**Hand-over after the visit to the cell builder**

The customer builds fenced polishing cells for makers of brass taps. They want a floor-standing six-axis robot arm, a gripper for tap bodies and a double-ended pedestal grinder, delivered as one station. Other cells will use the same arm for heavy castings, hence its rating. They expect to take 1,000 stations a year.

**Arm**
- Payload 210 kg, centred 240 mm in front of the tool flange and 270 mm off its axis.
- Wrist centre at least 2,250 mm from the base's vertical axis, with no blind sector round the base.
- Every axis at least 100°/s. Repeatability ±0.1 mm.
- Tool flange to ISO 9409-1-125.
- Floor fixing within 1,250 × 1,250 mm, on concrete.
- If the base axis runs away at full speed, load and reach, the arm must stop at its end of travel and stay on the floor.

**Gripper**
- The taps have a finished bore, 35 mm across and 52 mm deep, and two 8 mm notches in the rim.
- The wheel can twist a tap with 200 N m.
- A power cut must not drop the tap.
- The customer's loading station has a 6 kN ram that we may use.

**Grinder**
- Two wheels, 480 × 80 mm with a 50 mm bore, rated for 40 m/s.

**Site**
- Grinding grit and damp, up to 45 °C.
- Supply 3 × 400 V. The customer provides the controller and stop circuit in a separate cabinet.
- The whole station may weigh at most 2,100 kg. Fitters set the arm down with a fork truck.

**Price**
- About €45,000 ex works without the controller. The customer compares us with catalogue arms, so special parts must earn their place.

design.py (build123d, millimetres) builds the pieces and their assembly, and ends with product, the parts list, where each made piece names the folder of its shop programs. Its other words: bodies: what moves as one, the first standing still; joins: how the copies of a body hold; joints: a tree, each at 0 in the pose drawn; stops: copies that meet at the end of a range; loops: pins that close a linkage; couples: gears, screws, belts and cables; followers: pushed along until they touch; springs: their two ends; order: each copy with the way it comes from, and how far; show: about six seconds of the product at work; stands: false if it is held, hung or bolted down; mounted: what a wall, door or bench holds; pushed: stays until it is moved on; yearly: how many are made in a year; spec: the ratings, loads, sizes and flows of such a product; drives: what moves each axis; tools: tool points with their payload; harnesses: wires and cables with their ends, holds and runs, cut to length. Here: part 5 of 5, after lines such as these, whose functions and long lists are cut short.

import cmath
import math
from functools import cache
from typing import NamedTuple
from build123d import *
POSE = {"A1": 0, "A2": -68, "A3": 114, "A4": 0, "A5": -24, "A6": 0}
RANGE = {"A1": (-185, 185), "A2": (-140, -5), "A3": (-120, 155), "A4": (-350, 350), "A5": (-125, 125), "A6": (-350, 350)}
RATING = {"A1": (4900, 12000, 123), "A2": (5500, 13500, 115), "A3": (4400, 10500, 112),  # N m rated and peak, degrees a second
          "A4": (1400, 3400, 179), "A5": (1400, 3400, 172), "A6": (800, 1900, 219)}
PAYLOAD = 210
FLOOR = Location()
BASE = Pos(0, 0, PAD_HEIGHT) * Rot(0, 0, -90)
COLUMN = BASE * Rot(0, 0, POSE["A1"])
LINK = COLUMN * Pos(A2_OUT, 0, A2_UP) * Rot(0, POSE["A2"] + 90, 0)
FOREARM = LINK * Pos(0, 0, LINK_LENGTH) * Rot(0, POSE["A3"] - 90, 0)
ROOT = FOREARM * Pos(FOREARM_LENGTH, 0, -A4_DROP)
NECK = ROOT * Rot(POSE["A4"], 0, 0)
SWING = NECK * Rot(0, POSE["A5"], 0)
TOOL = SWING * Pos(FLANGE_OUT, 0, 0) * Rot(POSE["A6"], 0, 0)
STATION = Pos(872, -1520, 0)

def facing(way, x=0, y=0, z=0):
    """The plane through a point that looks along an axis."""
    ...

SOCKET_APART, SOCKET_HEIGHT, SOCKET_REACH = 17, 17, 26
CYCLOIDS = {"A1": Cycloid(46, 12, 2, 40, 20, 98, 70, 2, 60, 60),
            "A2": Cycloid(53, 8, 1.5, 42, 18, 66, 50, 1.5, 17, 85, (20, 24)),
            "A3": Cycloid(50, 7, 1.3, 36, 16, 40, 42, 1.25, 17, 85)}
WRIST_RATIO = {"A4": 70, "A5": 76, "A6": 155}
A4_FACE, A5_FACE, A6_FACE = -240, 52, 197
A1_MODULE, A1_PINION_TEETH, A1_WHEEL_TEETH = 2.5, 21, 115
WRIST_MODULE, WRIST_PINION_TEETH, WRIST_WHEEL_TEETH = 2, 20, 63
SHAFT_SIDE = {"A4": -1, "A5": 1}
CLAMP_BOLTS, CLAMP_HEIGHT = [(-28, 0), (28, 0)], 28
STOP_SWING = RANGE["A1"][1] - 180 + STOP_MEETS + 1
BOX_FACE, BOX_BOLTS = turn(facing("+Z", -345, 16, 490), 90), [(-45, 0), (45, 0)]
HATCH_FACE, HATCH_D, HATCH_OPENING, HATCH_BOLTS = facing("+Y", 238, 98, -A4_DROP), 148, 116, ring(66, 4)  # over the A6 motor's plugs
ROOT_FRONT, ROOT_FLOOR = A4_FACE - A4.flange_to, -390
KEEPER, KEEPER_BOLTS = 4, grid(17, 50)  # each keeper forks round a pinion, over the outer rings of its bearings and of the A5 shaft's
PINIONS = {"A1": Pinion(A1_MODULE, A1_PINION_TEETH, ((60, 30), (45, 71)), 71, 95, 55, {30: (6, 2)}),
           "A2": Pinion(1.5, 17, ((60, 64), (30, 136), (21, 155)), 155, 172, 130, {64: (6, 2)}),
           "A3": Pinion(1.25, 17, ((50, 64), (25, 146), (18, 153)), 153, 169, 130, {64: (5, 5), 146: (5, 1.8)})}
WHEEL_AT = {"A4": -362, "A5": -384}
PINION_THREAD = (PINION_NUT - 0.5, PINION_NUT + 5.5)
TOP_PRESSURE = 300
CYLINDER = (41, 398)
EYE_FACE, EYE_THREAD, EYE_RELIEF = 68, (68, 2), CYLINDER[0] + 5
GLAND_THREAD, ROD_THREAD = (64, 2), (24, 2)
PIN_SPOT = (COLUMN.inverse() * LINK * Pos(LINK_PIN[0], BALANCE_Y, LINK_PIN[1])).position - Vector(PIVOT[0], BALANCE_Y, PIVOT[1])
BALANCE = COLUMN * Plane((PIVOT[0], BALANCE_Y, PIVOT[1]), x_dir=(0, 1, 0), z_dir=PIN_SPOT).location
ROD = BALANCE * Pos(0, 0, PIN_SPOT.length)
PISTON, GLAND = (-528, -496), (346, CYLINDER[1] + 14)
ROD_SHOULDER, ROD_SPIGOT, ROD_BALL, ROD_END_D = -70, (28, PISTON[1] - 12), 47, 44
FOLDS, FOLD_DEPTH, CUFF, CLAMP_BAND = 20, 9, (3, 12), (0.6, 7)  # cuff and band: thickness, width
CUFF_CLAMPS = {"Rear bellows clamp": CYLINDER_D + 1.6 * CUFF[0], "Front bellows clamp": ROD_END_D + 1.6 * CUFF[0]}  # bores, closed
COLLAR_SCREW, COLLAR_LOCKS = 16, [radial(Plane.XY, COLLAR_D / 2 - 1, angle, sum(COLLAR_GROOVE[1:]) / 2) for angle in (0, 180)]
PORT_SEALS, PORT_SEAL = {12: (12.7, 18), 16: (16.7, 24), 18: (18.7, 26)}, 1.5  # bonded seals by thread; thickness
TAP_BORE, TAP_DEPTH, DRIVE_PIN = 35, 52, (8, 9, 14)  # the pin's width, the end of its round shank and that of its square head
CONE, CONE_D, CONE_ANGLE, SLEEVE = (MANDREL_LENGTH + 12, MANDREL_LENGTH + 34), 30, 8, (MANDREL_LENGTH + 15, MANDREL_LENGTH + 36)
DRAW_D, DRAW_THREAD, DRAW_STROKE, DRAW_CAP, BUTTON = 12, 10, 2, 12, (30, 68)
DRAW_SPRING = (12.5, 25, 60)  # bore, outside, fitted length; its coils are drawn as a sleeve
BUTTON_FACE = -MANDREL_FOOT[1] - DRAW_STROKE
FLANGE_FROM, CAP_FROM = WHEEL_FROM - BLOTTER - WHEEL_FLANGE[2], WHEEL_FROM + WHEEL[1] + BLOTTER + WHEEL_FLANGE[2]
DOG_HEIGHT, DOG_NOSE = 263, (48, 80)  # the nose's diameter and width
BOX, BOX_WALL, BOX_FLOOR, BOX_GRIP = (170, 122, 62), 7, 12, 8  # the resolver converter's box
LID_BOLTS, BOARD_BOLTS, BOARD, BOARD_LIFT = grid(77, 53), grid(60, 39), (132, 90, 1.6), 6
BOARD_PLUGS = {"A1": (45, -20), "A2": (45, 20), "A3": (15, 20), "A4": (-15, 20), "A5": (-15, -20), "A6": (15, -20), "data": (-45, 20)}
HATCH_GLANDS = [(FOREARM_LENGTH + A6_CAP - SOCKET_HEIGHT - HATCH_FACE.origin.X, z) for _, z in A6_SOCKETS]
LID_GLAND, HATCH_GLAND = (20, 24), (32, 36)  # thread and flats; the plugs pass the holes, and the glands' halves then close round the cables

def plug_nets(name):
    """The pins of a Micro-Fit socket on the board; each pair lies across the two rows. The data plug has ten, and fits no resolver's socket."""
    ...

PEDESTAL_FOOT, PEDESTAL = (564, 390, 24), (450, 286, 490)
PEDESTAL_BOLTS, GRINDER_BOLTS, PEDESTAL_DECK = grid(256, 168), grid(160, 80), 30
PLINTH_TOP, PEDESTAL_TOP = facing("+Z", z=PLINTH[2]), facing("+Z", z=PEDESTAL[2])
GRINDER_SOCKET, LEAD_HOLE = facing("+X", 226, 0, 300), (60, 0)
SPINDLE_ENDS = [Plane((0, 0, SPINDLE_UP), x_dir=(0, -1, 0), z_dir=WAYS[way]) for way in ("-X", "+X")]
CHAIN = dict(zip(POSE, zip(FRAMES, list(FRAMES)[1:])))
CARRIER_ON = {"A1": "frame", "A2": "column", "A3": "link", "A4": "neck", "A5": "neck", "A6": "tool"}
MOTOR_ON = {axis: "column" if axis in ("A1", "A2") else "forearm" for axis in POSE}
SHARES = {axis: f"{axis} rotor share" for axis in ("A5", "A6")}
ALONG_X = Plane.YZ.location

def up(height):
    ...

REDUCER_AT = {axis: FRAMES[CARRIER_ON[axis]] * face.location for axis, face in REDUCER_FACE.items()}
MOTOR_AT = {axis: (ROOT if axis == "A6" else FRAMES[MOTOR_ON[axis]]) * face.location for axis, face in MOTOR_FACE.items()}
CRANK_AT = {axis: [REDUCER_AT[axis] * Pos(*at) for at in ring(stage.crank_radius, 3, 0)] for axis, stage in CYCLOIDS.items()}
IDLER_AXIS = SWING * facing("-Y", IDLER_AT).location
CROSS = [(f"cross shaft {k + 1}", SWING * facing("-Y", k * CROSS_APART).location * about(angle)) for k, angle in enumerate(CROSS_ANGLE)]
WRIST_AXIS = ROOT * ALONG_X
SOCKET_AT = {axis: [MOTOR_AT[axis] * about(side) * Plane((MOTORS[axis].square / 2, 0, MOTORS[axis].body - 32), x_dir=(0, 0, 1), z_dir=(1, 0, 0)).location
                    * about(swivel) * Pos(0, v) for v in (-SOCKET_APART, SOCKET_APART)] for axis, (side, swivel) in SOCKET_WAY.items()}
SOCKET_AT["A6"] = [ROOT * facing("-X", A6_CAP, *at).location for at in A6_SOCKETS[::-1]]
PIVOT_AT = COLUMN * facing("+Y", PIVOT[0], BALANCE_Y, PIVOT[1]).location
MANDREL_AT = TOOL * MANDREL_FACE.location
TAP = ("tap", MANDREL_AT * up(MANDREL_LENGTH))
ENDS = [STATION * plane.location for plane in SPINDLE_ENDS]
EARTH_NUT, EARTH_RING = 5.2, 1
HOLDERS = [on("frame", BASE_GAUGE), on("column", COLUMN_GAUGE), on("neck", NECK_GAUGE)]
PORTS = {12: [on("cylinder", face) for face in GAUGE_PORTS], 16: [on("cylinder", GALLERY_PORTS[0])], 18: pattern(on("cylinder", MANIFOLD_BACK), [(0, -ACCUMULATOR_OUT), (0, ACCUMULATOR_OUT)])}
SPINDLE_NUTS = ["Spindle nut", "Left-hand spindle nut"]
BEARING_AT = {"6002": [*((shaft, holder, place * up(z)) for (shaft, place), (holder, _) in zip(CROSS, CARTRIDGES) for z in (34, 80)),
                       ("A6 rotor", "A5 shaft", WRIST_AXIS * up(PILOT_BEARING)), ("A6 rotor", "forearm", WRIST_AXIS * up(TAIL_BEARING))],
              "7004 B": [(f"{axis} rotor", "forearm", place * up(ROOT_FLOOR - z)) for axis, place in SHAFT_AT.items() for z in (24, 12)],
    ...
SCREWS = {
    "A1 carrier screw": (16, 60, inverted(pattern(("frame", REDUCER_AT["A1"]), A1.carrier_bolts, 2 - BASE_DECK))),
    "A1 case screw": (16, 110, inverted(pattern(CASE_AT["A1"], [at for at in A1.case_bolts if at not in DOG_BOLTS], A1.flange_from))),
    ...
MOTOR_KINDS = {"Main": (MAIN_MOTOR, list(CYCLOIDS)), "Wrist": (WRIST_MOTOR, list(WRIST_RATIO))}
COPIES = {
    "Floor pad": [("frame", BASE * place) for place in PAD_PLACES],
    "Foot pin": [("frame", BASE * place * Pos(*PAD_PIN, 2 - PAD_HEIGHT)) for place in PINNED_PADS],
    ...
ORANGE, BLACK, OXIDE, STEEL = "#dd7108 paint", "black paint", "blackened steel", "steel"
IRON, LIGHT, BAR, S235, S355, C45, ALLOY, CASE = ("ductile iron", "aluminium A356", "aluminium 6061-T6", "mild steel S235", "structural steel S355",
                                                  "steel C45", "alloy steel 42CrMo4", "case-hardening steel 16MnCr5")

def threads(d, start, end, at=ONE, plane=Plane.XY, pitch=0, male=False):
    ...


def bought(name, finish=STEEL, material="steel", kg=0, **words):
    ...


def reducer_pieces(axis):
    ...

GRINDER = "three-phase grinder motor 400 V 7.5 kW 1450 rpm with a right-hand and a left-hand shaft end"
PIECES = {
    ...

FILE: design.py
    **{f"{name} guide ring": bought(f"split guide ring {size}, glass-filled", "black plastic", "acetal (POM)", flexible=True) for name, size in (("Piston", "56 x 53 x 6"), ("Rod", "36 x 39 x 9.7"))},
    "Bellows": bought(f"vented rod bellows, {FOLDS} folds, cuffs 72 and 44, 110 to 350 long", "black rubber", "rubber NBR"),
    **{name: bought("stepless ear clamp, band {} x {}, to close on {:g}".format(*CLAMP_BAND, inside), "stainless steel", "stainless steel 304") for name, inside in CUFF_CLAMPS.items()},
    "Accumulator": bought("diaphragm accumulator 0.98 litre 400 bar, precharged with nitrogen to 165 bar, M18 x 1.5", BLACK, kg=5, threads=threads(18, 0, -14, pitch=1.5, male=True)),
    "Pressure gauge": bought("pressure gauge 50 mm 0 to 400 bar, M12 x 1.5", "stainless steel", kg=0.15, threads=threads(12, 0, -12, pitch=1.5, male=True)),
    "Bursting disc": bought("bursting disc plug 400 bar, M12 x 1.5", "brass", "brass", threads=threads(12, 0, -12, pitch=1.5, male=True)),
    "Filling valve": bought("filling and bleeding coupling with check valve and cap, 400 bar, M16 x 1.5", "zinc steel", threads=threads(16, 0, -12, pitch=1.5, male=True)),
    **{f"Port seal M{thread}": bought(f"bonded sealing washer {inside} x {outside} x {PORT_SEAL}, steel with a self-centring NBR lip, 400 bar", "zinc steel") for thread, (inside, outside) in PORT_SEALS.items()},
    "Collar set screw": {"bought": f"ISO4026 M8x{COLLAR_SCREW}", "finish": OXIDE},
    "Breather": bought("sintered breather M10 x 1", OXIDE, threads=threads(10, 0, -8, pitch=1, male=True)),
    "Eye circlip": bought("circlip DIN 472 68 x 2.5", OXIDE, "spring steel", flexible=True), "Pinion nut": bought("locknut KM4, M20 x 1, set with thread lock", threads=threads(20, 0, 6, pitch=1)),
    "A6 shaft circlip": bought("circlip DIN 471 15 x 1", OXIDE, "spring steel"), "Idler circlip": bought("circlip DIN 471 12 x 1", OXIDE, "spring steel"),
    "Keeper screw": {"bought": "ISO10642 M5x16", "finish": OXIDE}, "Sealing washer": bought("sealing ring DIN 7603 A 6 x 10 x 1", "copper", "copper"),
    "Pinion sealing washer": bought("sealing ring DIN 7603 A 8 x 14 x 1", "copper", "copper"),
    "Lid seal": bought("O-ring of 2 mm cord, 510 mm round, laid in the groove", "black rubber", "rubber NBR"),
    "Cable clamp": bought("hinged cable clamp 28", "black plastic", "PA6"), "Base clamp": bought("hinged cable clamp 20", "black plastic", "PA6"),
    "Conduit clamp": bought("hinged conduit clamp", "black plastic", "PA6"), "Link clamp": bought("hinged conduit clamp with M6 inserts", "black plastic", "PA6", threads=threads(6, 0, 12, CLAMP_BOLTS)),
    "Board spacer": bought("hexagon spacer M3 x 6, male and female", "brass", "brass", threads=threads(3, 0, -6, male=True) + threads(3, BOARD_LIFT, 1)),
    **{name: bought(f"split EMC cable gland M{d} x 1.5, which clamps the screen all round", "nickel", "brass", threads=threads(d, 3, -7, pitch=1.5, male=True))
       for name, (d, _) in (("Cable gland", LID_GLAND), ("Hatch gland", HATCH_GLAND))},
    **{name: bought(f"EMC locknut M{d} x 1.5 with teeth that cut the paint", "nickel", "brass", threads=threads(d, 0, 4, pitch=1.5)) for name, (d, _) in (("Gland nut", LID_GLAND), ("Hatch gland nut", HATCH_GLAND))},
    "Data socket nut": bought("locknut M20 x 1.5", "nickel", "brass", threads=threads(20, 0, 4, pitch=1.5)), "Socket nut": {"bought": "ISO4032 M4"}, "Earth nut": {"bought": "ISO4032 M6"},
    "Power socket": bought("heavy-duty bulkhead socket X30, size 16 B, 500 V, contacts of 40 A for the main motors and 10 A for the rest, two earth contacts", "dark grey paint", "aluminium", 0.35),
    "Data socket": bought("M23 bulkhead socket X31, 12 poles", "nickel", "brass", 0.09, threads=threads(20, 3, -7, pitch=1.5, male=True)),
    "Grinder socket": bought("M23 bulkhead power socket, 6 poles, 630 V 28 A", "nickel", "brass", 0.09, threads=threads(20, 3, -7, pitch=1.5, male=True)),
    "Tap body": bought("cast tap body, the workpiece", "dark grey paint", "brass", 1.6, prop=True),
    "Grinder housing": bought(GRINDER, BLACK, IRON, 77, threads=threads(16, 0, 32, GRINDER_BOLTS, PEDESTAL_TOP)),
    "Grinder spindle": bought(GRINDER, kg=42, threads=[t for plane in SPINDLE_ENDS for t in threads(36, CAP_FROM - 2, CAP_FROM + 36, plane=plane, pitch=2, male=True)]),
    "Grinder stator": bought(GRINDER, "copper", kg=38), "Grinder bearing": bought(GRINDER, kg=1.7),
    "Grinding wheel": bought("grinding wheel 480 x 80 x 50 for 40 m/s", "#4a4a4a paint", "corundum", 30)}
PIECES["Cylinder tube"]["threads"] = threads(GLAND_THREAD[0], CYLINDER[1], 374, pitch=2) + threads(EYE_THREAD[0], CYLINDER[0], EYE_FACE - 2, pitch=2, male=True)
PIECES["Cylinder eye"]["threads"] = threads(EYE_THREAD[0], EYE_FACE, EYE_RELIEF, pitch=2)
PIECES["Gland"]["threads"] = threads(GLAND_THREAD[0], 374, 393, pitch=2, male=True)
PIECES["Drawbar"]["threads"] = [t for span in ((BUTTON_FACE - 24, BUTTON_FACE - 3), (SLEEVE[1] + 3, SLEEVE[1] + DRAW_CAP)) for t in threads(DRAW_THREAD, *span, male=True)]
PIECES["Drawbar cap"]["threads"], PIECES["Release button"]["threads"] = threads(DRAW_THREAD, SLEEVE[1], SLEEVE[1] + DRAW_CAP), threads(DRAW_THREAD, BUTTON_FACE, BUTTON_FACE - 26)
PIECES["A4 pinion"]["threads"] = PIECES["A5 pinion"]["threads"] = threads(20, *PINION_THREAD, pitch=1, male=True)
PIECES["Spindle nut"]["threads"] = PIECES["Left-hand spindle nut"]["threads"] = threads(36, CAP_FROM, CAP_FROM + 40, pitch=2)
PIECES["Piston"]["threads"] = threads(ROD_THREAD[0], PISTON[0], ROD_SPIGOT[1], pitch=2)
PIECES["Piston rod"]["threads"] = [t for span in ((PISTON[0] + 1, ROD_SPIGOT[1] - 4), (ROD_SHOULDER + 5, ROD_SHOULDER + 30)) for t in threads(ROD_THREAD[0], *span, pitch=2, male=True)]

BODIES = {"frame": []}
for piece_name, piece_copies in COPIES.items():
    for number, (body_name, _) in enumerate(piece_copies, 1):
        BODIES.setdefault(body_name, []).append(f"{piece_name}-{number}")

# shaft and housing of each bearing
BEARING_SEATS = {"6002": [*[("Cross shaft-1", "Bearing cartridge-1")] * 2, *[("Cross shaft-2", "Flanged cartridge-1")] * 2, ("A6 shaft-1", "Large mitre gear-1"), ("A6 shaft-1", "Wrist root-1")],
                 "7004 B": [(f"A{k} pinion-1", "Wrist root-1") for k in (4, 4, 5, 5)],
                 "6005": [("A5 shaft-1", "Wrist root-1"), ("A5 shaft-1", "Wrist neck-1")], "6001": [("Idler pin-1", "Idler gear-1")] * 2,
                 "61910": [("Bearing cartridge-1", "Swing housing-1")], "61822": [("A1 centre gear-1", "Rotating column-1")], "SL045008": [("Pivot pin-1", "Cylinder eye-1")]}
RING_SEATS = [(f"Bearing {size} {name}-{k + 1}", seat) for size, pairs in BEARING_SEATS.items() for k, pair in enumerate(pairs) for name, seat in zip(("inner", "outer"), pair)]
# No press reaches this ring behind the A1 centre gear: it slides into its seat, on retaining compound
BONDED = [("Bearing 61822 outer-1", "Rotating column-1")]
PRESSED = [*(pair for pair in RING_SEATS if pair not in BONDED),
           *((name, "Rotating column-1") for name in ("Tube seal-1", "Motor seal-1", "Motor seal-2", "Pivot pin-1")),
           *((name, "Wrist root-1") for name in ("Wrist pinion seal-1", "Wrist pinion seal-2", "A6 shaft seal-1")),
           *((f"{name}-{k}", f"Cross shaft-{k}") for name in ("Cross gear", "Small mitre gear") for k in (1, 2)),
           ("A3 pinion seal-1", "Forearm-1"), ("Cheek seal-1", "Swing housing-1"), ("Neck cap-1", "Wrist neck-1"), ("Link pin-1", "Link arm-1"), ("Bellows-1", "Gland-1"),
           ("Bearing cartridge-1", "Wrist neck-1"), ("Idler pin-1", "Swing housing-1"), ("A4 wheel-1", "A4 input crank-1"), ("A5 wheel-1", "A5 shaft-1"),
           ("Large mitre gear-1", "A5 shaft-1"), ("Large mitre gear-2", "A5 input crank-1"), ("Small mitre gear-3", "A6 shaft-1"),
           ("Small mitre gear-4", "A6 input crank-1"), *((f"Anchor cap-{k + 1}", f"Floor pad-{k // 3 + 1}" if k < 12 else "Plinth-1") for k in range(16)),
           # Foot pins are m6, and drawn at their nominal size
           ("Flange dowel-1", "Tool flange-1"), ("Dowel-1", "Forearm-1"), ("Dowel-2", "A6 reducer carrier-1"), ("Dowel-3", "Gripper beam-1"), ("Foot pin-1", "Floor pad-2"), ("Foot pin-2", "Floor pad-4"),
           ("Drive pin-1", "Mandrel-1"), ("Drive pin-2", "Mandrel-1")]
# MIG fillet welds
WELDED = [*((f"Guard {name}-{k}", f"Guard rim-{k}") for name in ("cheek", "spider") for k in (1, 2)),
          *((f"Shaft stub-{k + 1}", f"Drive shaft-{k // 2 + 1}") for k in range(4))]


# ---------------------------------------------------------------- joints and gearing
def spot(place, x=0, y=0, z=0):
    return (place * Pos(x, y, z)).position


def way(place, x=0, y=0, z=1):
    return spot(place, x, y, z) - place.position


def hinge(name, parent, place, moves=None, kind="hinge", **words):
    return {"name": name, "type": kind, "on": parent, "moves": moves or name, "at": place.position, "axis": way(place), **words}


def couple(follows, drive, ratio, *between, **words):
    return {"follows": follows, "drive": drive, "ratio": ratio, "between": between, **words}


AXIS_AT = {"A1": REDUCER_AT["A1"], "A2": LINK * facing("+Y").location, "A3": FOREARM * facing("+Y").location,
           "A4": NECK * facing("+X", A4_FACE).location, "A5": SWING * facing("+Y").location, "A6": TOOL * ALONG_X}
STROKE = (CYLINDER[0] - PIN_SPOT.length - PISTON[0], GLAND[0] - PIN_SPOT.length - PISTON[1])
JOINTS = [*(hinge(axis, parent, AXIS_AT[axis], child, range=[end - POSE[axis] for end in RANGE[axis]]) for axis, (parent, child) in CHAIN.items()),
          *(hinge(f"{axis} crank {k + 1}", CARRIER_ON[axis], place) for axis, places in CRANK_AT.items() for k, place in enumerate(places)),
          *(hinge(f"{axis} {name} disc", f"{axis} crank 1", CRANK_AT[axis][0] * Pos(side * stage.throw, 0)) for axis, stage in CYCLOIDS.items() for name, side in (("first", 1), ("second", -1))),
          hinge("A1 input", "column", REDUCER_AT["A1"]), hinge("A4 input", "forearm", REDUCER_AT["A4"]), hinge("A5 input", "swing", REDUCER_AT["A5"]),
          hinge("A6 input", "swing", REDUCER_AT["A6"]), hinge("A5 shaft", "neck", REDUCER_AT["A4"]), *(hinge(body, "swing", place) for body, place in CROSS), hinge("idler", "swing", IDLER_AXIS),
          hinge(SHARES["A5"], "forearm", MOTOR_AT["A5"]), hinge(SHARES["A6"], "neck", MOTOR_AT["A6"]),
          *(hinge(f"{axis} rotor", SHARES.get(axis, MOTOR_ON[axis]), place) for axis, place in MOTOR_AT.items()),
          hinge("cylinder", "column", PIVOT_AT), hinge("rod", "cylinder", ROD, kind="slide", range=STROKE),
          hinge("trailing stop", "frame", BASE * up(DOG_HEIGHT), range=[-STOP_SWING, STOP_SWING]), hinge("spindle", "frame", ENDS[0]),
          hinge("drawbar", "tool", MANDREL_AT, kind="slide", range=[0, DRAW_STROKE]),
          hinge("tap", "tool", TAP[1], kind="slide", range=[0, TAP_DEPTH], after={"drawbar": DRAW_STROKE}, comes_out=True, holds_by=["Expanding sleeve-1", "Tap body-1"])]
COUPLES = [*(couple(f"{axis} crank 1", axis, stage.pins * (-1 if axis == "A2" else 1), f"{axis} first disc-1", f"{axis} reducer case-1", unit=True) for axis, stage in CYCLOIDS.items()),
           *(couple(f"{axis} crank {k}", f"{axis} crank 1", 1, f"{axis} crank-{k}", f"{axis} first disc-1", unit=True) for axis in CYCLOIDS for k in (2, 3)),
           *(couple(f"{axis} {name} disc", f"{axis} crank 1", -1, f"{axis} {name} disc-1", f"{axis} crank-1", unit=True) for axis in CYCLOIDS for name in ("first", "second")),
           couple("A1 input", "A1", -CYCLOIDS["A1"].pins - 1, "A1 centre gear-1", "A1 reducer carrier-1", unit=True),
           *(couple(f"{axis} input", axis, ratio - (axis == "A5"), f"{axis} input crank-1", f"{axis} reducer carrier-1", unit=True) for axis, ratio in WRIST_RATIO.items()),
           couple("A1 rotor", "A1 input", -A1_WHEEL_TEETH / A1_PINION_TEETH, "A1 pinion-1", "A1 centre gear-1"),
           couple("A2 rotor", "A2 crank 1", CYCLOIDS["A2"].crank_teeth / CYCLOIDS["A2"].sun_teeth, "A2 pinion-1", "A2 crank-1"),
           couple("A3 rotor", "A3 crank 1", -CYCLOIDS["A3"].crank_teeth / CYCLOIDS["A3"].sun_teeth - 1 / CYCLOIDS["A3"].pins, "A3 pinion-1", "A3 crank-1"),
           couple("A4 rotor", "A4 input", -WRIST_WHEEL_TEETH / WRIST_PINION_TEETH, "A4 pinion-1", "A4 wheel-1"),
           couple("A5 shaft", "A5 input", WRIST_RATIO["A5"] / (1 - WRIST_RATIO["A5"]), "Large mitre gear-1", "Large mitre gear-2"),
           couple("A5 rotor", "A5 shaft", -WRIST_WHEEL_TEETH / WRIST_PINION_TEETH, "A5 pinion-1", "A5 wheel-1"),
           couple("cross shaft 2", "A6 input", 1, "Small mitre gear-2", "Small mitre gear-4"),
           couple("idler", "cross shaft 2", -1, "Idler gear-1", "Cross gear-2"), couple("cross shaft 1", "idler", -1, "Cross gear-1", "Idler gear-1"),
           couple("A6 rotor", "cross shaft 1", -1, "Small mitre gear-3", "Small mitre gear-1"),
           couple("A5 rotor share", "A4", WRIST_WHEEL_TEETH / WRIST_PINION_TEETH, "A5 pinion-1", "A5 wheel-1"),
           couple("A6 rotor share", "A5", 1, "Small mitre gear-3", "Small mitre gear-1")]
MOTOR_COPY = {axis: (kind, k + 1) for kind, (_, axes) in MOTOR_KINDS.items() for k, axis in enumerate(axes)}
COUPLED_WITH = {"A5": {"with": "A4"}, "A6": {"with": "A5"}}
DRIVES = [*({"joint": axis, "by": [f"{kind} motor stator-{k}", f"{kind} motor rotor-{k}"], **dict(zip(("rated", "peak", "speed"), RATING[axis])), "brake": True, **COUPLED_WITH.get(axis, {})}
            for axis, (kind, k) in MOTOR_COPY.items()),
          {"joint": "spindle", "by": ["Grinder stator-1", "Grinder spindle-1"], "rated": 49, "peak": 120, "speed": 8700}]


# ---------------------------------------------------------------- order of assembly
def each(name, *numbers):
    return [f"{name}-{k}" for k in numbers or range(1, len(COPIES[name]) + 1)]


def place_of(copy):
    name, _, number = copy.rpartition("-")
    return COPIES[name][int(number) - 1][1]


def first(*copies):
    return {"put": list(copies)}


def put(copies, place, travel):
    """The copies come along the place's z, from below if the travel is negative."""
    return {"put": [copies] if isinstance(copies, str) else copies, "from": way(place, z=math.copysign(1, travel)), "travel": abs(travel)}


def fit(name, *numbers, travel=0):
    """Screws and other small parts come in along their own axis."""
    copies = each(name, *numbers)
    return put(copies, place_of(copies[0]), travel or (SCREWS[name][1] + 10 if name in SCREWS else 30))


def led(copies, frame, *moves):
    return {"put": [copies] if isinstance(copies, str) else copies, "path": [way(frame, *move) for move in moves]}


def sprung(name, *numbers):
    """Split rings are opened or closed to go into their grooves."""
    return {"put": each(name, *numbers), "in_place": "opened"}


def gauge_steps(k):
    return [group(f"gauge {k}", first(f"Gauge holder-{k}"), fit("Mastering cartridge", k)), put(f"@gauge {k}", HOLDERS[k - 1][1], 30), fit("Holder screw", 2 * k - 1, 2 * k)]


def group(name, *order):
    return {"group": name, "steps": list(order)}


def bearing(size, number, travel):
    return put([f"Bearing {size} inner-{number}", f"Bearing {size} outer-{number}"], BEARING_AT[size][number - 1][2], travel)


def reducer(axis):
    return [copy for name in reducer_pieces(axis) for copy in each(name)]


def motor_parts(axis):
    kind, k = MOTOR_COPY[axis]
    return [*(f"{kind} motor {part}-{k}" for part in ("housing", "stator", "rotor", "brake", "resolver")),
            *(copy for part in ("bearing", "socket") for copy in each(f"{kind} motor {part}", 2 * k - 1, 2 * k))]


def motor_steps(axis):
    kind, k = MOTOR_COPY[axis]
    screwed = fit(f"{kind} motor screw", *range(4 * k - 3, 4 * k + 1))
    if axis == "A6":
        return [group("A6 motor", first(*motor_parts(axis)), fit("A6 coupling"), fit("Coupling set screw", 7)), put("@A6 motor", MOTOR_AT[axis], 80), screwed]
    if axis not in PINIONS:
        return [put(motor_parts(axis), MOTOR_AT[axis], 80), screwed]
    return [group(f"{axis} motor", first(*motor_parts(axis)), fit(f"{axis} pinion", travel=70), fit("Pinion sealing washer", k), fit(f"{axis} pinion screw")),
            put(f"@{axis} motor", MOTOR_AT[axis], 300), screwed]


def cross_steps(k):
    place, trunnion = CROSS[k - 1][1], [bearing("61910", 1, -70)] if k == 1 else []
    return [group(f"cross drive {k}", first(BEARING_SEATS["6002"][2 * k - 1][1]), *trunnion, bearing("6002", 2 * k - 1, -20), bearing("6002", 2 * k, 20), fit("Cross shaft", k, travel=100),
                  fit("Key 5 mm", 2 * k + 3, 2 * k + 4), fit("Small mitre gear", k, travel=-30), fit("Cross gear", k)), put(f"@cross drive {k}", place, 130)]


def grinder_steps(k):
    end = ENDS[k - 1]
    return [group(f"guard {k}", first(f"Guard rim-{k}"), fit("Guard spider", k, travel=-30), fit("Guard cheek", k)),
            fit("Wheel flange", 2 * k - 1, travel=-170), fit("Blotter", 2 * k - 1, travel=170), put(f"Grinding wheel-{k}", end, 170), fit("Blotter", 2 * k, travel=80),
            fit("Wheel flange", 2 * k, travel=80), fit(SPINDLE_NUTS[k - 1], travel=60),
            led(f"@guard {k}", end, (320, 0, 0)), fit("Guard screw", *range(6 * k - 5, 6 * k + 1), travel=48)]


def pinion_steps(k):
    """The keeper slides in sideways, under the pinion's teeth and over the other keeper."""
    axis, side = list(SHAFT_SIDE.items())[k - 1]
    lift = min(KEEPER + 2, WHEEL_AT[axis] - ROOT_FLOOR - KEEPER - 1.5)
    return [group(f"{axis} pinion", first(f"{axis} pinion-1"), bearing("7004 B", 2 * k, -90), bearing("7004 B", 2 * k - 1, -90), fit("Pinion nut", k, travel=-60)),
            put(f"@{axis} pinion", WRIST_AXIS, 180), led(f"Bearing keeper-{k}", ROOT, (lift, 0, 0), (0, 0, -24 * side), (100, 0, 0)), fit("Keeper screw", 2 * k - 1, 2 * k, travel=100)]


# The gear units are filled, and the counterbalance is charged, once the arm is whole.
ORDER = [
    first(*each("Floor pad")), fit("Foot pin", travel=50),
    group("trailing stop", first("Trailing stop-1"), fit("A1 buffer", 1), fit("A1 buffer", 2)),

    group("base", first("Base frame-1"), put("@trailing stop", BASE, 110), fit("Tower plate"), fit("Tower screw"), *gauge_steps(1), fit("Oil plug", 2), fit("Earth nut", 3, 4), fit("Earth stud", 3, 4)),
    # A tube through the carrier's bore backs the centre gear while its bearing is pressed on
    group("A1 reducer", first(*reducer("A1")), bearing("61822", 1, 30)),
    group("base and column", first("Rotating column-1"), fit("Tube seal", travel=-120), put("@A1 reducer", BASE, -200), fit("A1 case screw"),
          put("Stop dog-1", BASE, -60), fit("Dog screw"), fit("Cable tube", travel=-260), fit("Tube screw"), fit("Drain O-ring", travel=-30),
          put("@base", BASE, -200), fit("A1 carrier screw"), fit("Base clamp", travel=170), fit("Clamp screw", 1, 2)),
    put("@base and column", BASE, 100), fit("Base washer"), fit("Base bolt", travel=75), *gauge_steps(2), fit("Oil plug", 1),
    fit("Motor seal", 1), fit("Motor seal", 2, travel=130), fit("Pivot pin", travel=-90),
    *(step for k in (2, 3, 4) for step in (fit("Conduit clamp", k - 1), fit("Clamp screw", 2 * k - 1, 2 * k))), *motor_steps("A1"),
    group("link arm", first("Link arm-1"), put(reducer("A2"), AXIS_AT["A2"], 150), fit("A2 case screw"), fit("Buffer", 1, 2, travel=60), fit("Buffer screw", 1, 2),
          led("Link clamp-1", LINK, (0, 70, 0), (0, 0, -420)), led("Link clamp-2", LINK, (0, 62, 0), (0, 0, 240), (0, -150, 0)), fit("Link clamp screw"),
          fit("Oil plug", 3, 4, travel=120), fit("Mastering cartridge", 4, travel=70)),
    put("@link arm", AXIS_AT["A2"], -250), fit("A2 carrier screw"), *motor_steps("A2"),
    group("forearm", first("Forearm-1"), fit("A3 pinion seal", travel=100), put(reducer("A3"), AXIS_AT["A3"], -120), fit("A3 case screw"), fit("Buffer", 3, 4, travel=60),
          fit("Buffer screw", 3, 4), fit("Conduit clamp", 4), fit("Clamp screw", 9, 10), fit("Cable clamp"), fit("Clamp screw", 11, 12),
          fit("Oil plug", 5), fit("Oil plug", 6), fit("Dowel", 1)),
    put("@forearm", AXIS_AT["A3"], 100), fit("A3 carrier screw"), *motor_steps("A3"),
    group("A5 shaft", first("A5 shaft-1"), fit("Key 5 mm", 1), fit("A5 wheel", travel=-50)),
    group("A4 reducer", first(*reducer("A4")), fit("A4 wheel", travel=-30)),
    group("A5 reducer", first(*reducer("A5")), fit("Large mitre gear", 2, travel=-30)),
    group("A6 reducer", first(*reducer("A6")), fit("Small mitre gear", 4, travel=-30)),
    group("neck", first("Wrist neck-1"), bearing("6005", 2, 160)),
    group("A6 shaft", first("A6 shaft-1"), sprung("A6 shaft circlip", 2), bearing("6002", 5, 40), fit("Key 5 mm", 4), fit("Small mitre gear", 3, travel=-30)),
    # The first inner ring is backed through the gear while the pin goes in; the second bearing is pressed by both its rings at once
    group("idler", first("Idler gear-1"), bearing("6001", 1, -20), fit("Idler pin", travel=-30), bearing("6001", 2, 20), sprung("Idler circlip")),
    *(group(f"drive shaft {k}", first(f"Drive shaft-{k}"), fit("Shaft stub", 2 * k - 1, travel=-30), fit("Shaft stub", 2 * k, travel=-30), fit("Key 6 mm", 2 * k + 1, 2 * k + 2),
            fit("Coupling", k, travel=-40), fit("Pinion coupling", k, travel=40), fit("Coupling set screw", k, 2 * k + 1)) for k in (1, 2)),
    group("wrist", first("Wrist root-1"), fit("Wrist pinion seal", travel=130), fit("A6 shaft seal", travel=130),
          bearing("6005", 1, 130), *pinion_steps(2), *pinion_steps(1), put("@A5 shaft", WRIST_AXIS, 130),
          put("@A4 reducer", WRIST_AXIS, 350), fit("A4 case screw"), fit("Wrist screw"), put("@neck", WRIST_AXIS, 230), fit("A4 carrier screw"),
          led("Key 5 mm-2", NECK, (0, 5, 0), (52, 0, 0), (0, 80, 0)), led("Large mitre gear-1", NECK, (41, 0, 0), (0, 120, 0)), put("@A6 shaft", WRIST_AXIS, 540),
          # The shaft is backed through the neck's open end while its tail bearing is pressed on
          bearing("6002", 6, -80), sprung("A6 shaft circlip", 1), led("Key 5 mm-3", NECK, (0, 12, 0), (-80, 0, 0)),
          fit("Neck cap", travel=50), group("swing", first("Swing housing-1"), fit("A5 buffer", 1), fit("A5 buffer", 2)),
          led("@swing", SWING, (240, 0, 0)), put("@A5 reducer", AXIS_AT["A5"], 100), fit("A5 carrier screw"),
          # The A5 case is screwed tight once the bearing in the other cheek has lined it up
          fit("Cheek seal", travel=70), *cross_steps(1), fit("A5 cover"), fit("A5 case screw"), *cross_steps(2), fit("Cartridge screw", travel=60), put("@idler", IDLER_AXIS, 70),
          put("Oval cover-1", AXIS_AT["A5"], -30), fit("Oval cover screw"),
          put("@A6 reducer", AXIS_AT["A6"], 80), fit("A6 case screw"), fit("Dowel", 2), fit("Tool flange"), fit("Flange screw"), *(fit("Oil plug", k) for k in range(7, 13)),
          *gauge_steps(3), fit("Mastering cartridge", 5), fit("Mastering cartridge", 6), *motor_steps("A6"), fit("Key 6 mm", 1, travel=6), fit("Key 6 mm", 2, travel=6),
          *(step for k in (1, 2) for step in (put(f"@drive shaft {k}", WRIST_AXIS, -320), fit("Coupling set screw", 2 * k + 2, travel=15)))),
    put("@wrist", WRIST_AXIS, 780), *motor_steps("A4"), *motor_steps("A5"),
    group("piston rod", first("Gland-1"), sprung("Rod guide ring"), fit("Rod seal", travel=-40), fit("Wiper"), fit("Bore seal", travel=-30), fit("Piston rod", travel=340), fit("Piston O-ring", travel=-40),
          fit("Piston", travel=-40), fit("Piston set screw"), fit("Piston seal", travel=-30), sprung("Piston guide ring"), fit("Bellows", travel=190),
          fit("Rear bellows clamp", travel=-340), fit("Front bellows clamp", travel=40), put(["Rod end-1", "Rod end ring-1"], ROD, 40)),
    group("manifold", first("Manifold-1"), fit("Manifold O-ring", 1, travel=50), fit("Manifold O-ring", 2, travel=-30)),
    group("counterbalance", first("Cylinder eye-1"), fit("Cylinder tube", travel=40), put("@manifold", BALANCE, 120), fit("Collar set screw", 1), fit("Collar set screw", 2),
          bearing("SL045008", 1, -70), fit("Eye circlip"), fit("Breather"), put("@piston rod", BALANCE, 320), *(fit(f"Port seal M{thread}") for thread in PORTS),
          fit("Accumulator", travel=16), fit("Pressure gauge"), fit("Bursting disc"), fit("Oil plug", 13), fit("Filling valve")),
    {**put("@counterbalance", PIVOT_AT, -160), "turn": {"at": PIVOT_AT.position, "axis": way(PIVOT_AT), "angle": -14}},
    fit("Pivot washer", travel=-40), fit("Pivot screw"), fit("Link pin", travel=160), fit("Link pin screw"),
    fit("Earth nut", 2), fit("Earth stud", 2), fit("Elbow cover"), fit("Elbow cover screw"),
    fit("Converter box", travel=200), fit("Lid seal"), fit("Sealing washer", travel=70), fit("Box screw"), fit("Board spacer", travel=70), fit("Converter board", travel=70), fit("Board screw"),
    group("lid", first("Converter lid-1"), fit("Cable gland"), fit("Gland nut")), put("@lid", BASE, 40), fit("Lid screw"),
    group("hatch", first("Hatch cover-1"), fit("Hatch gland"), fit("Hatch gland nut")), put("@hatch", AXIS_AT["A3"], 40), fit("Hatch screw"),
    group("socket plate", first("Socket plate-1"), fit("Power socket"), fit("Socket screw"), fit("Socket nut"), fit("Data socket"), fit("Data socket nut"),
          fit("Earth nut", 1), fit("Earth stud", 1), fit("Earth nut", 5)),
    put("@socket plate", place_of("Socket plate-1"), 40), fit("Socket plate screw"),
    fit("Flange dowel"), fit("Gripper adapter"), fit("Adapter screw", travel=120), put("Gripper beam-1", AXIS_AT["A6"], 30), fit("Beam screw", travel=130),
    group("drawbar", first("Drawbar-1"), fit("Drawbar cap")),
    group("mandrel", first("Mandrel-1"), fit("Drive pin", 1), fit("Drive pin", 2), fit("Expanding sleeve"), put("@drawbar", MANDREL_AT, 260), fit("Drawbar spring", travel=-90), fit("Release button", travel=-30)),
    fit("Dowel", 3, travel=50), put("@mandrel", MANDREL_AT, 100), fit("Mandrel screw", travel=100), fit("Tap body", travel=60),
    group("grinder", first("Grinder housing-1", "Grinder stator-1", "Grinder spindle-1", *each("Grinder bearing")), put("Pedestal-1", FLOOR, -100), fit("Grinder socket"), fit("Grinder screw")),
    put("Plinth-1", FLOOR, 100), put("@grinder", FLOOR, 100), fit("Pedestal screw"), *grinder_steps(1), *grinder_steps(2), fit("Anchor cap")]

# ---------------------------------------------------------------- wiring
# The controller's cabinet, with the fuses of every rail, is left out. Its stop circuit takes the supply off the six drives and the brakes, which close by spring.
# X30: from each drive 3 x 400 V and earth (A1 to A3 22 A, 55 A peak; A4 to A6 9 A, 22 A peak), and 24 V 1 A from each brake output.
# X31: 24 V 0.5 A for the converter board, and its RS-422 line. The board makes 12 V for the resolvers and 3.3 V for itself and the motors' thermistors.
# X1: 3 x 400 V 13.5 A for the grinder, from a motor breaker and a contactor of the same stop circuit.
# Base and link arm are earthed at studs on machined, unpainted faces, the socket plate by a strap, column and forearm through the flanges of their motors.
# The screens end in the shells of the round plugs and in the glands of the converter's lid.
RESOLVER_CABLE, DATA_CABLE = ("8x0.25 screened robot cable", 6.8), ("6x0.14 screened robot cable", 5)  # twisted pairs
PAIR_COLOURS = [("white", "brown"), ("green", "yellow"), ("grey", "pink"), ("blue", "red")]


def held(copy):
    return {"by": copy, "at": spot(place_of(copy), z=CLAMP_HEIGHT), "along": way(place_of(copy), 0, 1, 0)}


def breakout(frame, at, along):
    return {"at": spot(frame, *at), "along": way(frame, *along)}


def through(frame, *points):
    return [spot(frame, *point) for point in points]


def conduit(*via, size=29):
    return {"via": list(via), "cover": f"conduit {size}"}


def sleeved(*via):
    return {"via": list(via), "cover": "sleeve"}


def motor_plug(axis, signal):
    kind, k = MOTOR_COPY[axis]
    place = SOCKET_AT[axis][not signal]
    return {"on": f"{kind} motor socket-{2 * k - signal}", "by": "M23 8" if signal else "M23 6", "at": spot(place, SOCKET_REACH, 0, SOCKET_HEIGHT), "out": way(place, 1, 0, 0),
            "keyed": "by its length and a label"}


def board_plug(name):
    return {"board": "Converter board-1", "ref": f"J{list(BOARD_PLUGS).index(name) + 1}", "keyed": "by its length and a label"}


def into_box(name):
    return [*through(COLUMN * BOX_FACE.location, *((*BOARD_PLUGS[name], BOX[2] + z) for z in (50, 20, -5))), f"{name} board"]


def into_hatch(k):
    u, v = HATCH_GLANDS[k]
    return [spot(FOREARM, 252 - 12 * k, 165 + 12 * k, 145), *through(FOREARM * HATCH_FACE.location, (u, v - 55, 90 + 16 * k), (u, v, 40), (u, v, 12))]


def power_wires(axis):
    """Single fine-stranded wires, which bear the twist in A1; the one cable that goes through it is the thin data cable. In PTFE, 4 mm2 bear 27 A in this bundle."""
    (size, amps), before = (4, 22) if axis in CYCLOIDS else (1.5, 9), 6 * list(POSE).index(axis)
    cores = [(f"{axis} U", size, "brown", amps), (f"{axis} V", size, "black", amps), ("PE", size, "green-yellow", 0),
             (f"{axis} brake+", 0.5, "red", 1), (f"{axis} brake-", 0.5, "blue", 1), (f"{axis} W", size, "grey", amps)]
    return [[net, f"X30.{before + pin}", f"{axis} power.{pin}", f"{mm2} mm2 PTFE flex 600 V {colour}", load] for pin, (net, mm2, colour, load) in enumerate(cores, 1)]


def earth_wire(start, end):
    return ["PE", start, end, "4 mm2 PTFE flex green-yellow"]


def earth_ring(k, out):
    place = place_of(f"Earth nut-{k}")
    return {"on": f"Earth stud-{k}", "by": "ring M6", "at": spot(place, z=EARTH_NUT), "out": out, "row": way(place)}


def signal_cable(name, end):
    kind, d = DATA_CABLE if name == "data" else RESOLVER_CABLE
    pins = [(pin, net) for pin, net in enumerate(plug_nets(name), 1) if net]
    colours = [colour for side in zip(*PAIR_COLOURS[:len(pins) // 2]) for colour in side]
    return {"kind": kind, "d": d, "from": f"{name} board", "to": end,
            "cores": [[net, str(pin), str(pin), colour, 0.5 if net in ("+24V", "GND") and name == "data" else 0.03] for (pin, net), colour in zip(pins, colours)]}


def resolver_lead(axis, length, *points):
    return {"name": f"{axis} resolver lead", "after": "Board screw-1", "ends": {f"{axis} signal": motor_plug(axis, True), f"{axis} board": board_plug(axis)},
            "runs": [[f"{axis} signal", length, *through(COLUMN, *points), *into_box(axis)]], "cables": [signal_cable(axis, f"{axis} signal")]}


IN_CABLE_SET = list(POSE)[1:]
HARNESSES = [
    {"name": "Cable set", "after": "Board screw-1",
     "ends": {"X30": {"on": "Socket plate-1", "drawn": "Power socket-1", "by": "heavy-duty 42", "at": spot(place_of("Power socket-1"), z=-14), "out": way(BASE, 1, 0, 0), "amps": 40, "mm2": 6},
              "X31": {"on": "Socket plate-1", "drawn": "Data socket-1", "by": "M23 12", "at": spot(place_of("Data socket-1"), z=-7), "out": way(BASE, 1, 0, 0)},
              "earth": earth_ring(4, way(BASE, 0, -1, 0)), "link earth": earth_ring(2, way(LINK, 0, 0, -1)),
              **{f"{axis} power": motor_plug(axis, False) for axis in POSE}, **{f"{axis} signal": motor_plug(axis, True) for axis in IN_CABLE_SET},
              **{f"{name} board": board_plug(name) for name in (*IN_CABLE_SET, "data")}},
     "holds": {"base": held("Base clamp-1"), "side": held("Cable clamp-1"),
               **{name: held(copy) for name, copy in zip(("centre", "spine", "skirt", "forearm"), each("Conduit clamp"))},
               **{name: held(copy) for name, copy in zip(("link foot", "link head"), each("Link clamp"))},
               "fork": breakout(FOREARM, (232, 60, 188), (0, 1, -0.2))},
     "runs": [{"via": ["X30", 300, *through(BASE, (-240, -70, 75)), "base"], "cover": "ties"}, ["X31", 315, *through(BASE, (-270, 95, 70)), "base"],
              ["X30", 170, *through(BASE, (-320, -45, 125), (-285, -70, 165)), "earth"],
              {"via": ["base", 710, *through(BASE, (-35, 0, 82), (0, 0, 165), (0, 0, 450)), "centre"], "cover": "braid"},  # 490 of it lie on the axis
              sleeved("centre", 350, *through(COLUMN, (-16, 92, 810)), "A1 power"),
              sleeved("centre", 430, *through(COLUMN, (20, 60, 760), (130, 175, 790)), "A2 power"),
              ["centre", 455, *through(COLUMN, (25, 50, 595), (110, 170, 680)), "A2 signal"],
              ["centre", 590, *through(COLUMN, (-55, 8, 765), (-220, 32, 775), (-350, 58, 680)), *into_box("A2")],
              ["centre", 590, *through(COLUMN, (-55, -5, 765), (-220, -20, 775), (-350, -29, 680)), *into_box("data")],
              conduit("centre", 420, *through(COLUMN, (-30, -4, 745), (-114, -17, 775), (-205, -31, 720)), "spine"),
              *(["spine", 335, *through(COLUMN * BOX_FACE.location, (BOARD_PLUGS[axis][0] / 2 - 25, BOARD_PLUGS[axis][1] / 2 - 58, 205)), *into_box(axis)] for axis in ("A3", *WRIST_RATIO)),
              conduit("spine", 600, *through(COLUMN, (-236, -34, 545), (-268, -45, 455), (-288, -100, 385), (-275, -190, 375), (-200, -275, 388)), "skirt"),
              conduit("skirt", 770, *through(COLUMN, (100, -300, 395), (280, -315, 480), (350, -325, 675)), "link foot"),
              conduit("link foot", 702, "link head"),
              ["link head", 290, *through(LINK, (-40, -290, 970), (-52, -256, 1060)), "link earth"],
              conduit("link head", 980, *through(LINK, (0, -284, 1000), (0, -282, 1050), (0, -305, 1150)), *through(FOREARM, (-20, -350, 150), (80, -340, 260), (200, -240, 230)), "forearm"),
              conduit("forearm", 131, "fork"),
              sleeved("fork", 290, *through(FOREARM, (205, 205, 135)), "A3 power"), ["fork", 290, *through(FOREARM, (205, 180, 135)), "A3 signal"],
              sleeved("fork", 440, *into_hatch(1), "A6 power"), ["fork", 385, *into_hatch(0), "A6 signal"],
              conduit("fork", 545, *through(FOREARM, (270, 125, 130), (325, 124, 0), (290, 118, -115)), "side", size=21),
              sleeved("side", 425, spot(FOREARM, -60, 100, -140), "A4 power"), ["side", 425, spot(FOREARM, -60, 100, -128), "A4 signal"],
              sleeved("side", 495, *through(FOREARM, (-70, 112, -118), (-185, 100, -40)), "A5 power"), ["side", 495, *through(FOREARM, (-70, 112, -118), (-165, 100, -40)), "A5 signal"]],
     "wires": [earth_wire("X30.41", "earth.1"), earth_wire("X30.42", "link earth.1"), *(wire for axis in POSE for wire in power_wires(axis))],
     "cables": [*(signal_cable(axis, f"{axis} signal") for axis in IN_CABLE_SET), signal_cable("data", "X31")]},
    {"name": "Earth strap", "after": "Board screw-1", "ends": {"base earth": earth_ring(3, way(BASE, -1, 0, 0)), "plate earth": earth_ring(1, way(BASE, 0, -1, 0))},
     "runs": [["base earth", 145, *through(BASE, (-320, 10, 165), (-345, 15, 146)), "plate earth"]], "wires": [earth_wire("base earth.1", "plate earth.1")]},
    resolver_lead("A1", 550, (-110, 180, 800), (-260, 95, 760)),
    {"name": "Grinder leads", "after": "Grinder screw-1",
     "ends": {"motor": {"on": "Grinder housing-1", "by": "lead", "at": spot(STATION, *LEAD_HOLE, PEDESTAL[2]), "out": (0, 0, -1), "row": (0, 1, 0), "pitch": 4},
              "X1": {"on": "Pedestal-1", "drawn": "Grinder socket-1", "by": "M23 6", "at": spot(place_of("Grinder socket-1"), z=-7), "out": (-1, 0, 0), "fitted_in_place": True}},
     "runs": [sleeved("motor", 330, "X1")],
     "wires": [[net, f"motor.{k + 1}", f"X1.{pin}", f"2.5 mm2 flex 600 V {colour}", 13.5 * (net != "PE")]
               for k, (net, pin, colour) in enumerate((("L1", 1, "brown"), ("L2", 2, "black"), ("L3", 6, "grey"), ("PE", 3, "green-yellow")))]}]

# ---------------------------------------------------------------- at work: both sides of the tap on the near wheel, then a pass on the far one
# A1 to A6 before the wheel and at it
PASSES = [((27, -47.9, 28.5, 104.6, 0, -271.7), (23, -32.4, 30, 61.1, 1.3, -227.1)),
          ((42, -37, 19, 120.4, -12.4, -96), (36.7, -25.6, 19.2, 102.7, -4, -78.7)),
          ((60.3, -14.8, 2.6, 103.3, -26.6, 110.9), (55.7, -6.8, 2.6, 93.8, -21.8, 120.8))]
MOVES = [*(move for (ready, touching), seconds in zip(PASSES, (1.3, 0.9, 1)) for move in ((ready, seconds), (touching, 0.3), (touching, 0.3), (ready, 0.3))),
         ((40, -45, 5, 50, -10, 60), 0.4), ((0,) * 6, 0.5)]
SHOW = [{"move": {**dict(zip(POSE, angles)), "spindle": 720 * (k + 1)}, "seconds": seconds} for k, (angles, seconds) in enumerate(MOVES)]

product = {
    "name": "Six-axis industrial robot arm, 210 kg, with polishing gripper and pedestal grinder",
    "yearly": 1000,
    "pieces": PIECES,
    "bodies": BODIES,
    "joins": [*([*pair, "press"] for pair in PRESSED), *([*pair, "glue"] for pair in BONDED), *([*pair, "weld"] for pair in WELDED),
              ["Rear bellows clamp-1", "Bellows-1", "clamp"]],
    "joints": JOINTS,
    "stops": [{"joint": "drawbar", "at": 0, "between": ["Drawbar cap-1", "Expanding sleeve-1"]}, {"joint": "drawbar", "at": DRAW_STROKE, "between": ["Release button-1", "Mandrel-1"]}],
    "couples": COUPLES,
    # The oil pulls on this pin with 25 to 32 kN at rest (43 at most), which leaves A2 at most 5100 N m to hold at rest; that force is not listed
    "loops": [{"between": ["rod", "link"], "at": ROD.position, "axis": way(PIVOT_AT)}],
    "springs": [{"copy": "Drawbar spring-1", "from": ["drawbar", spot(MANDREL_AT, z=BUTTON_FACE)], "to": ["tool", spot(MANDREL_AT, z=BUTTON_FACE + DRAW_SPRING[2])]},
                # The bellows stretches from gland to rod end, and carries no load
                {"copy": "Bellows-1", "from": ["cylinder", spot(BALANCE, z=GLAND[1])], "to": ["rod", spot(ROD, z=ROD_SHOULDER)]}],
    "followers": [{"joint": "trailing stop", "between": ["Trailing stop-1", "Stop dog-1"], "pushed": True}],
    "drives": DRIVES,
    "harnesses": HARNESSES,
    "tools": [{"on": "Tool flange-1", "at": TOOL.position, "payload_kg": PAYLOAD}],
    "order": ORDER,
    "show": SHOW,
    "stands": False,
    "mounted": [*each("Floor pad"), "Plinth-1"],
    "spec": {"grams": 1756000, "volts": 400, "mates": [["Tool flange-1", "PCD 125"]],
             "loads": [{"on": "Tool flange-1", "newtons": round(9.81 * PAYLOAD), "way": (0, 0, -1), "at": spot(TOOL, 240, 0, 270)}, {"in": "Cylinder tube-1", "bar": TOP_PRESSURE}]}}
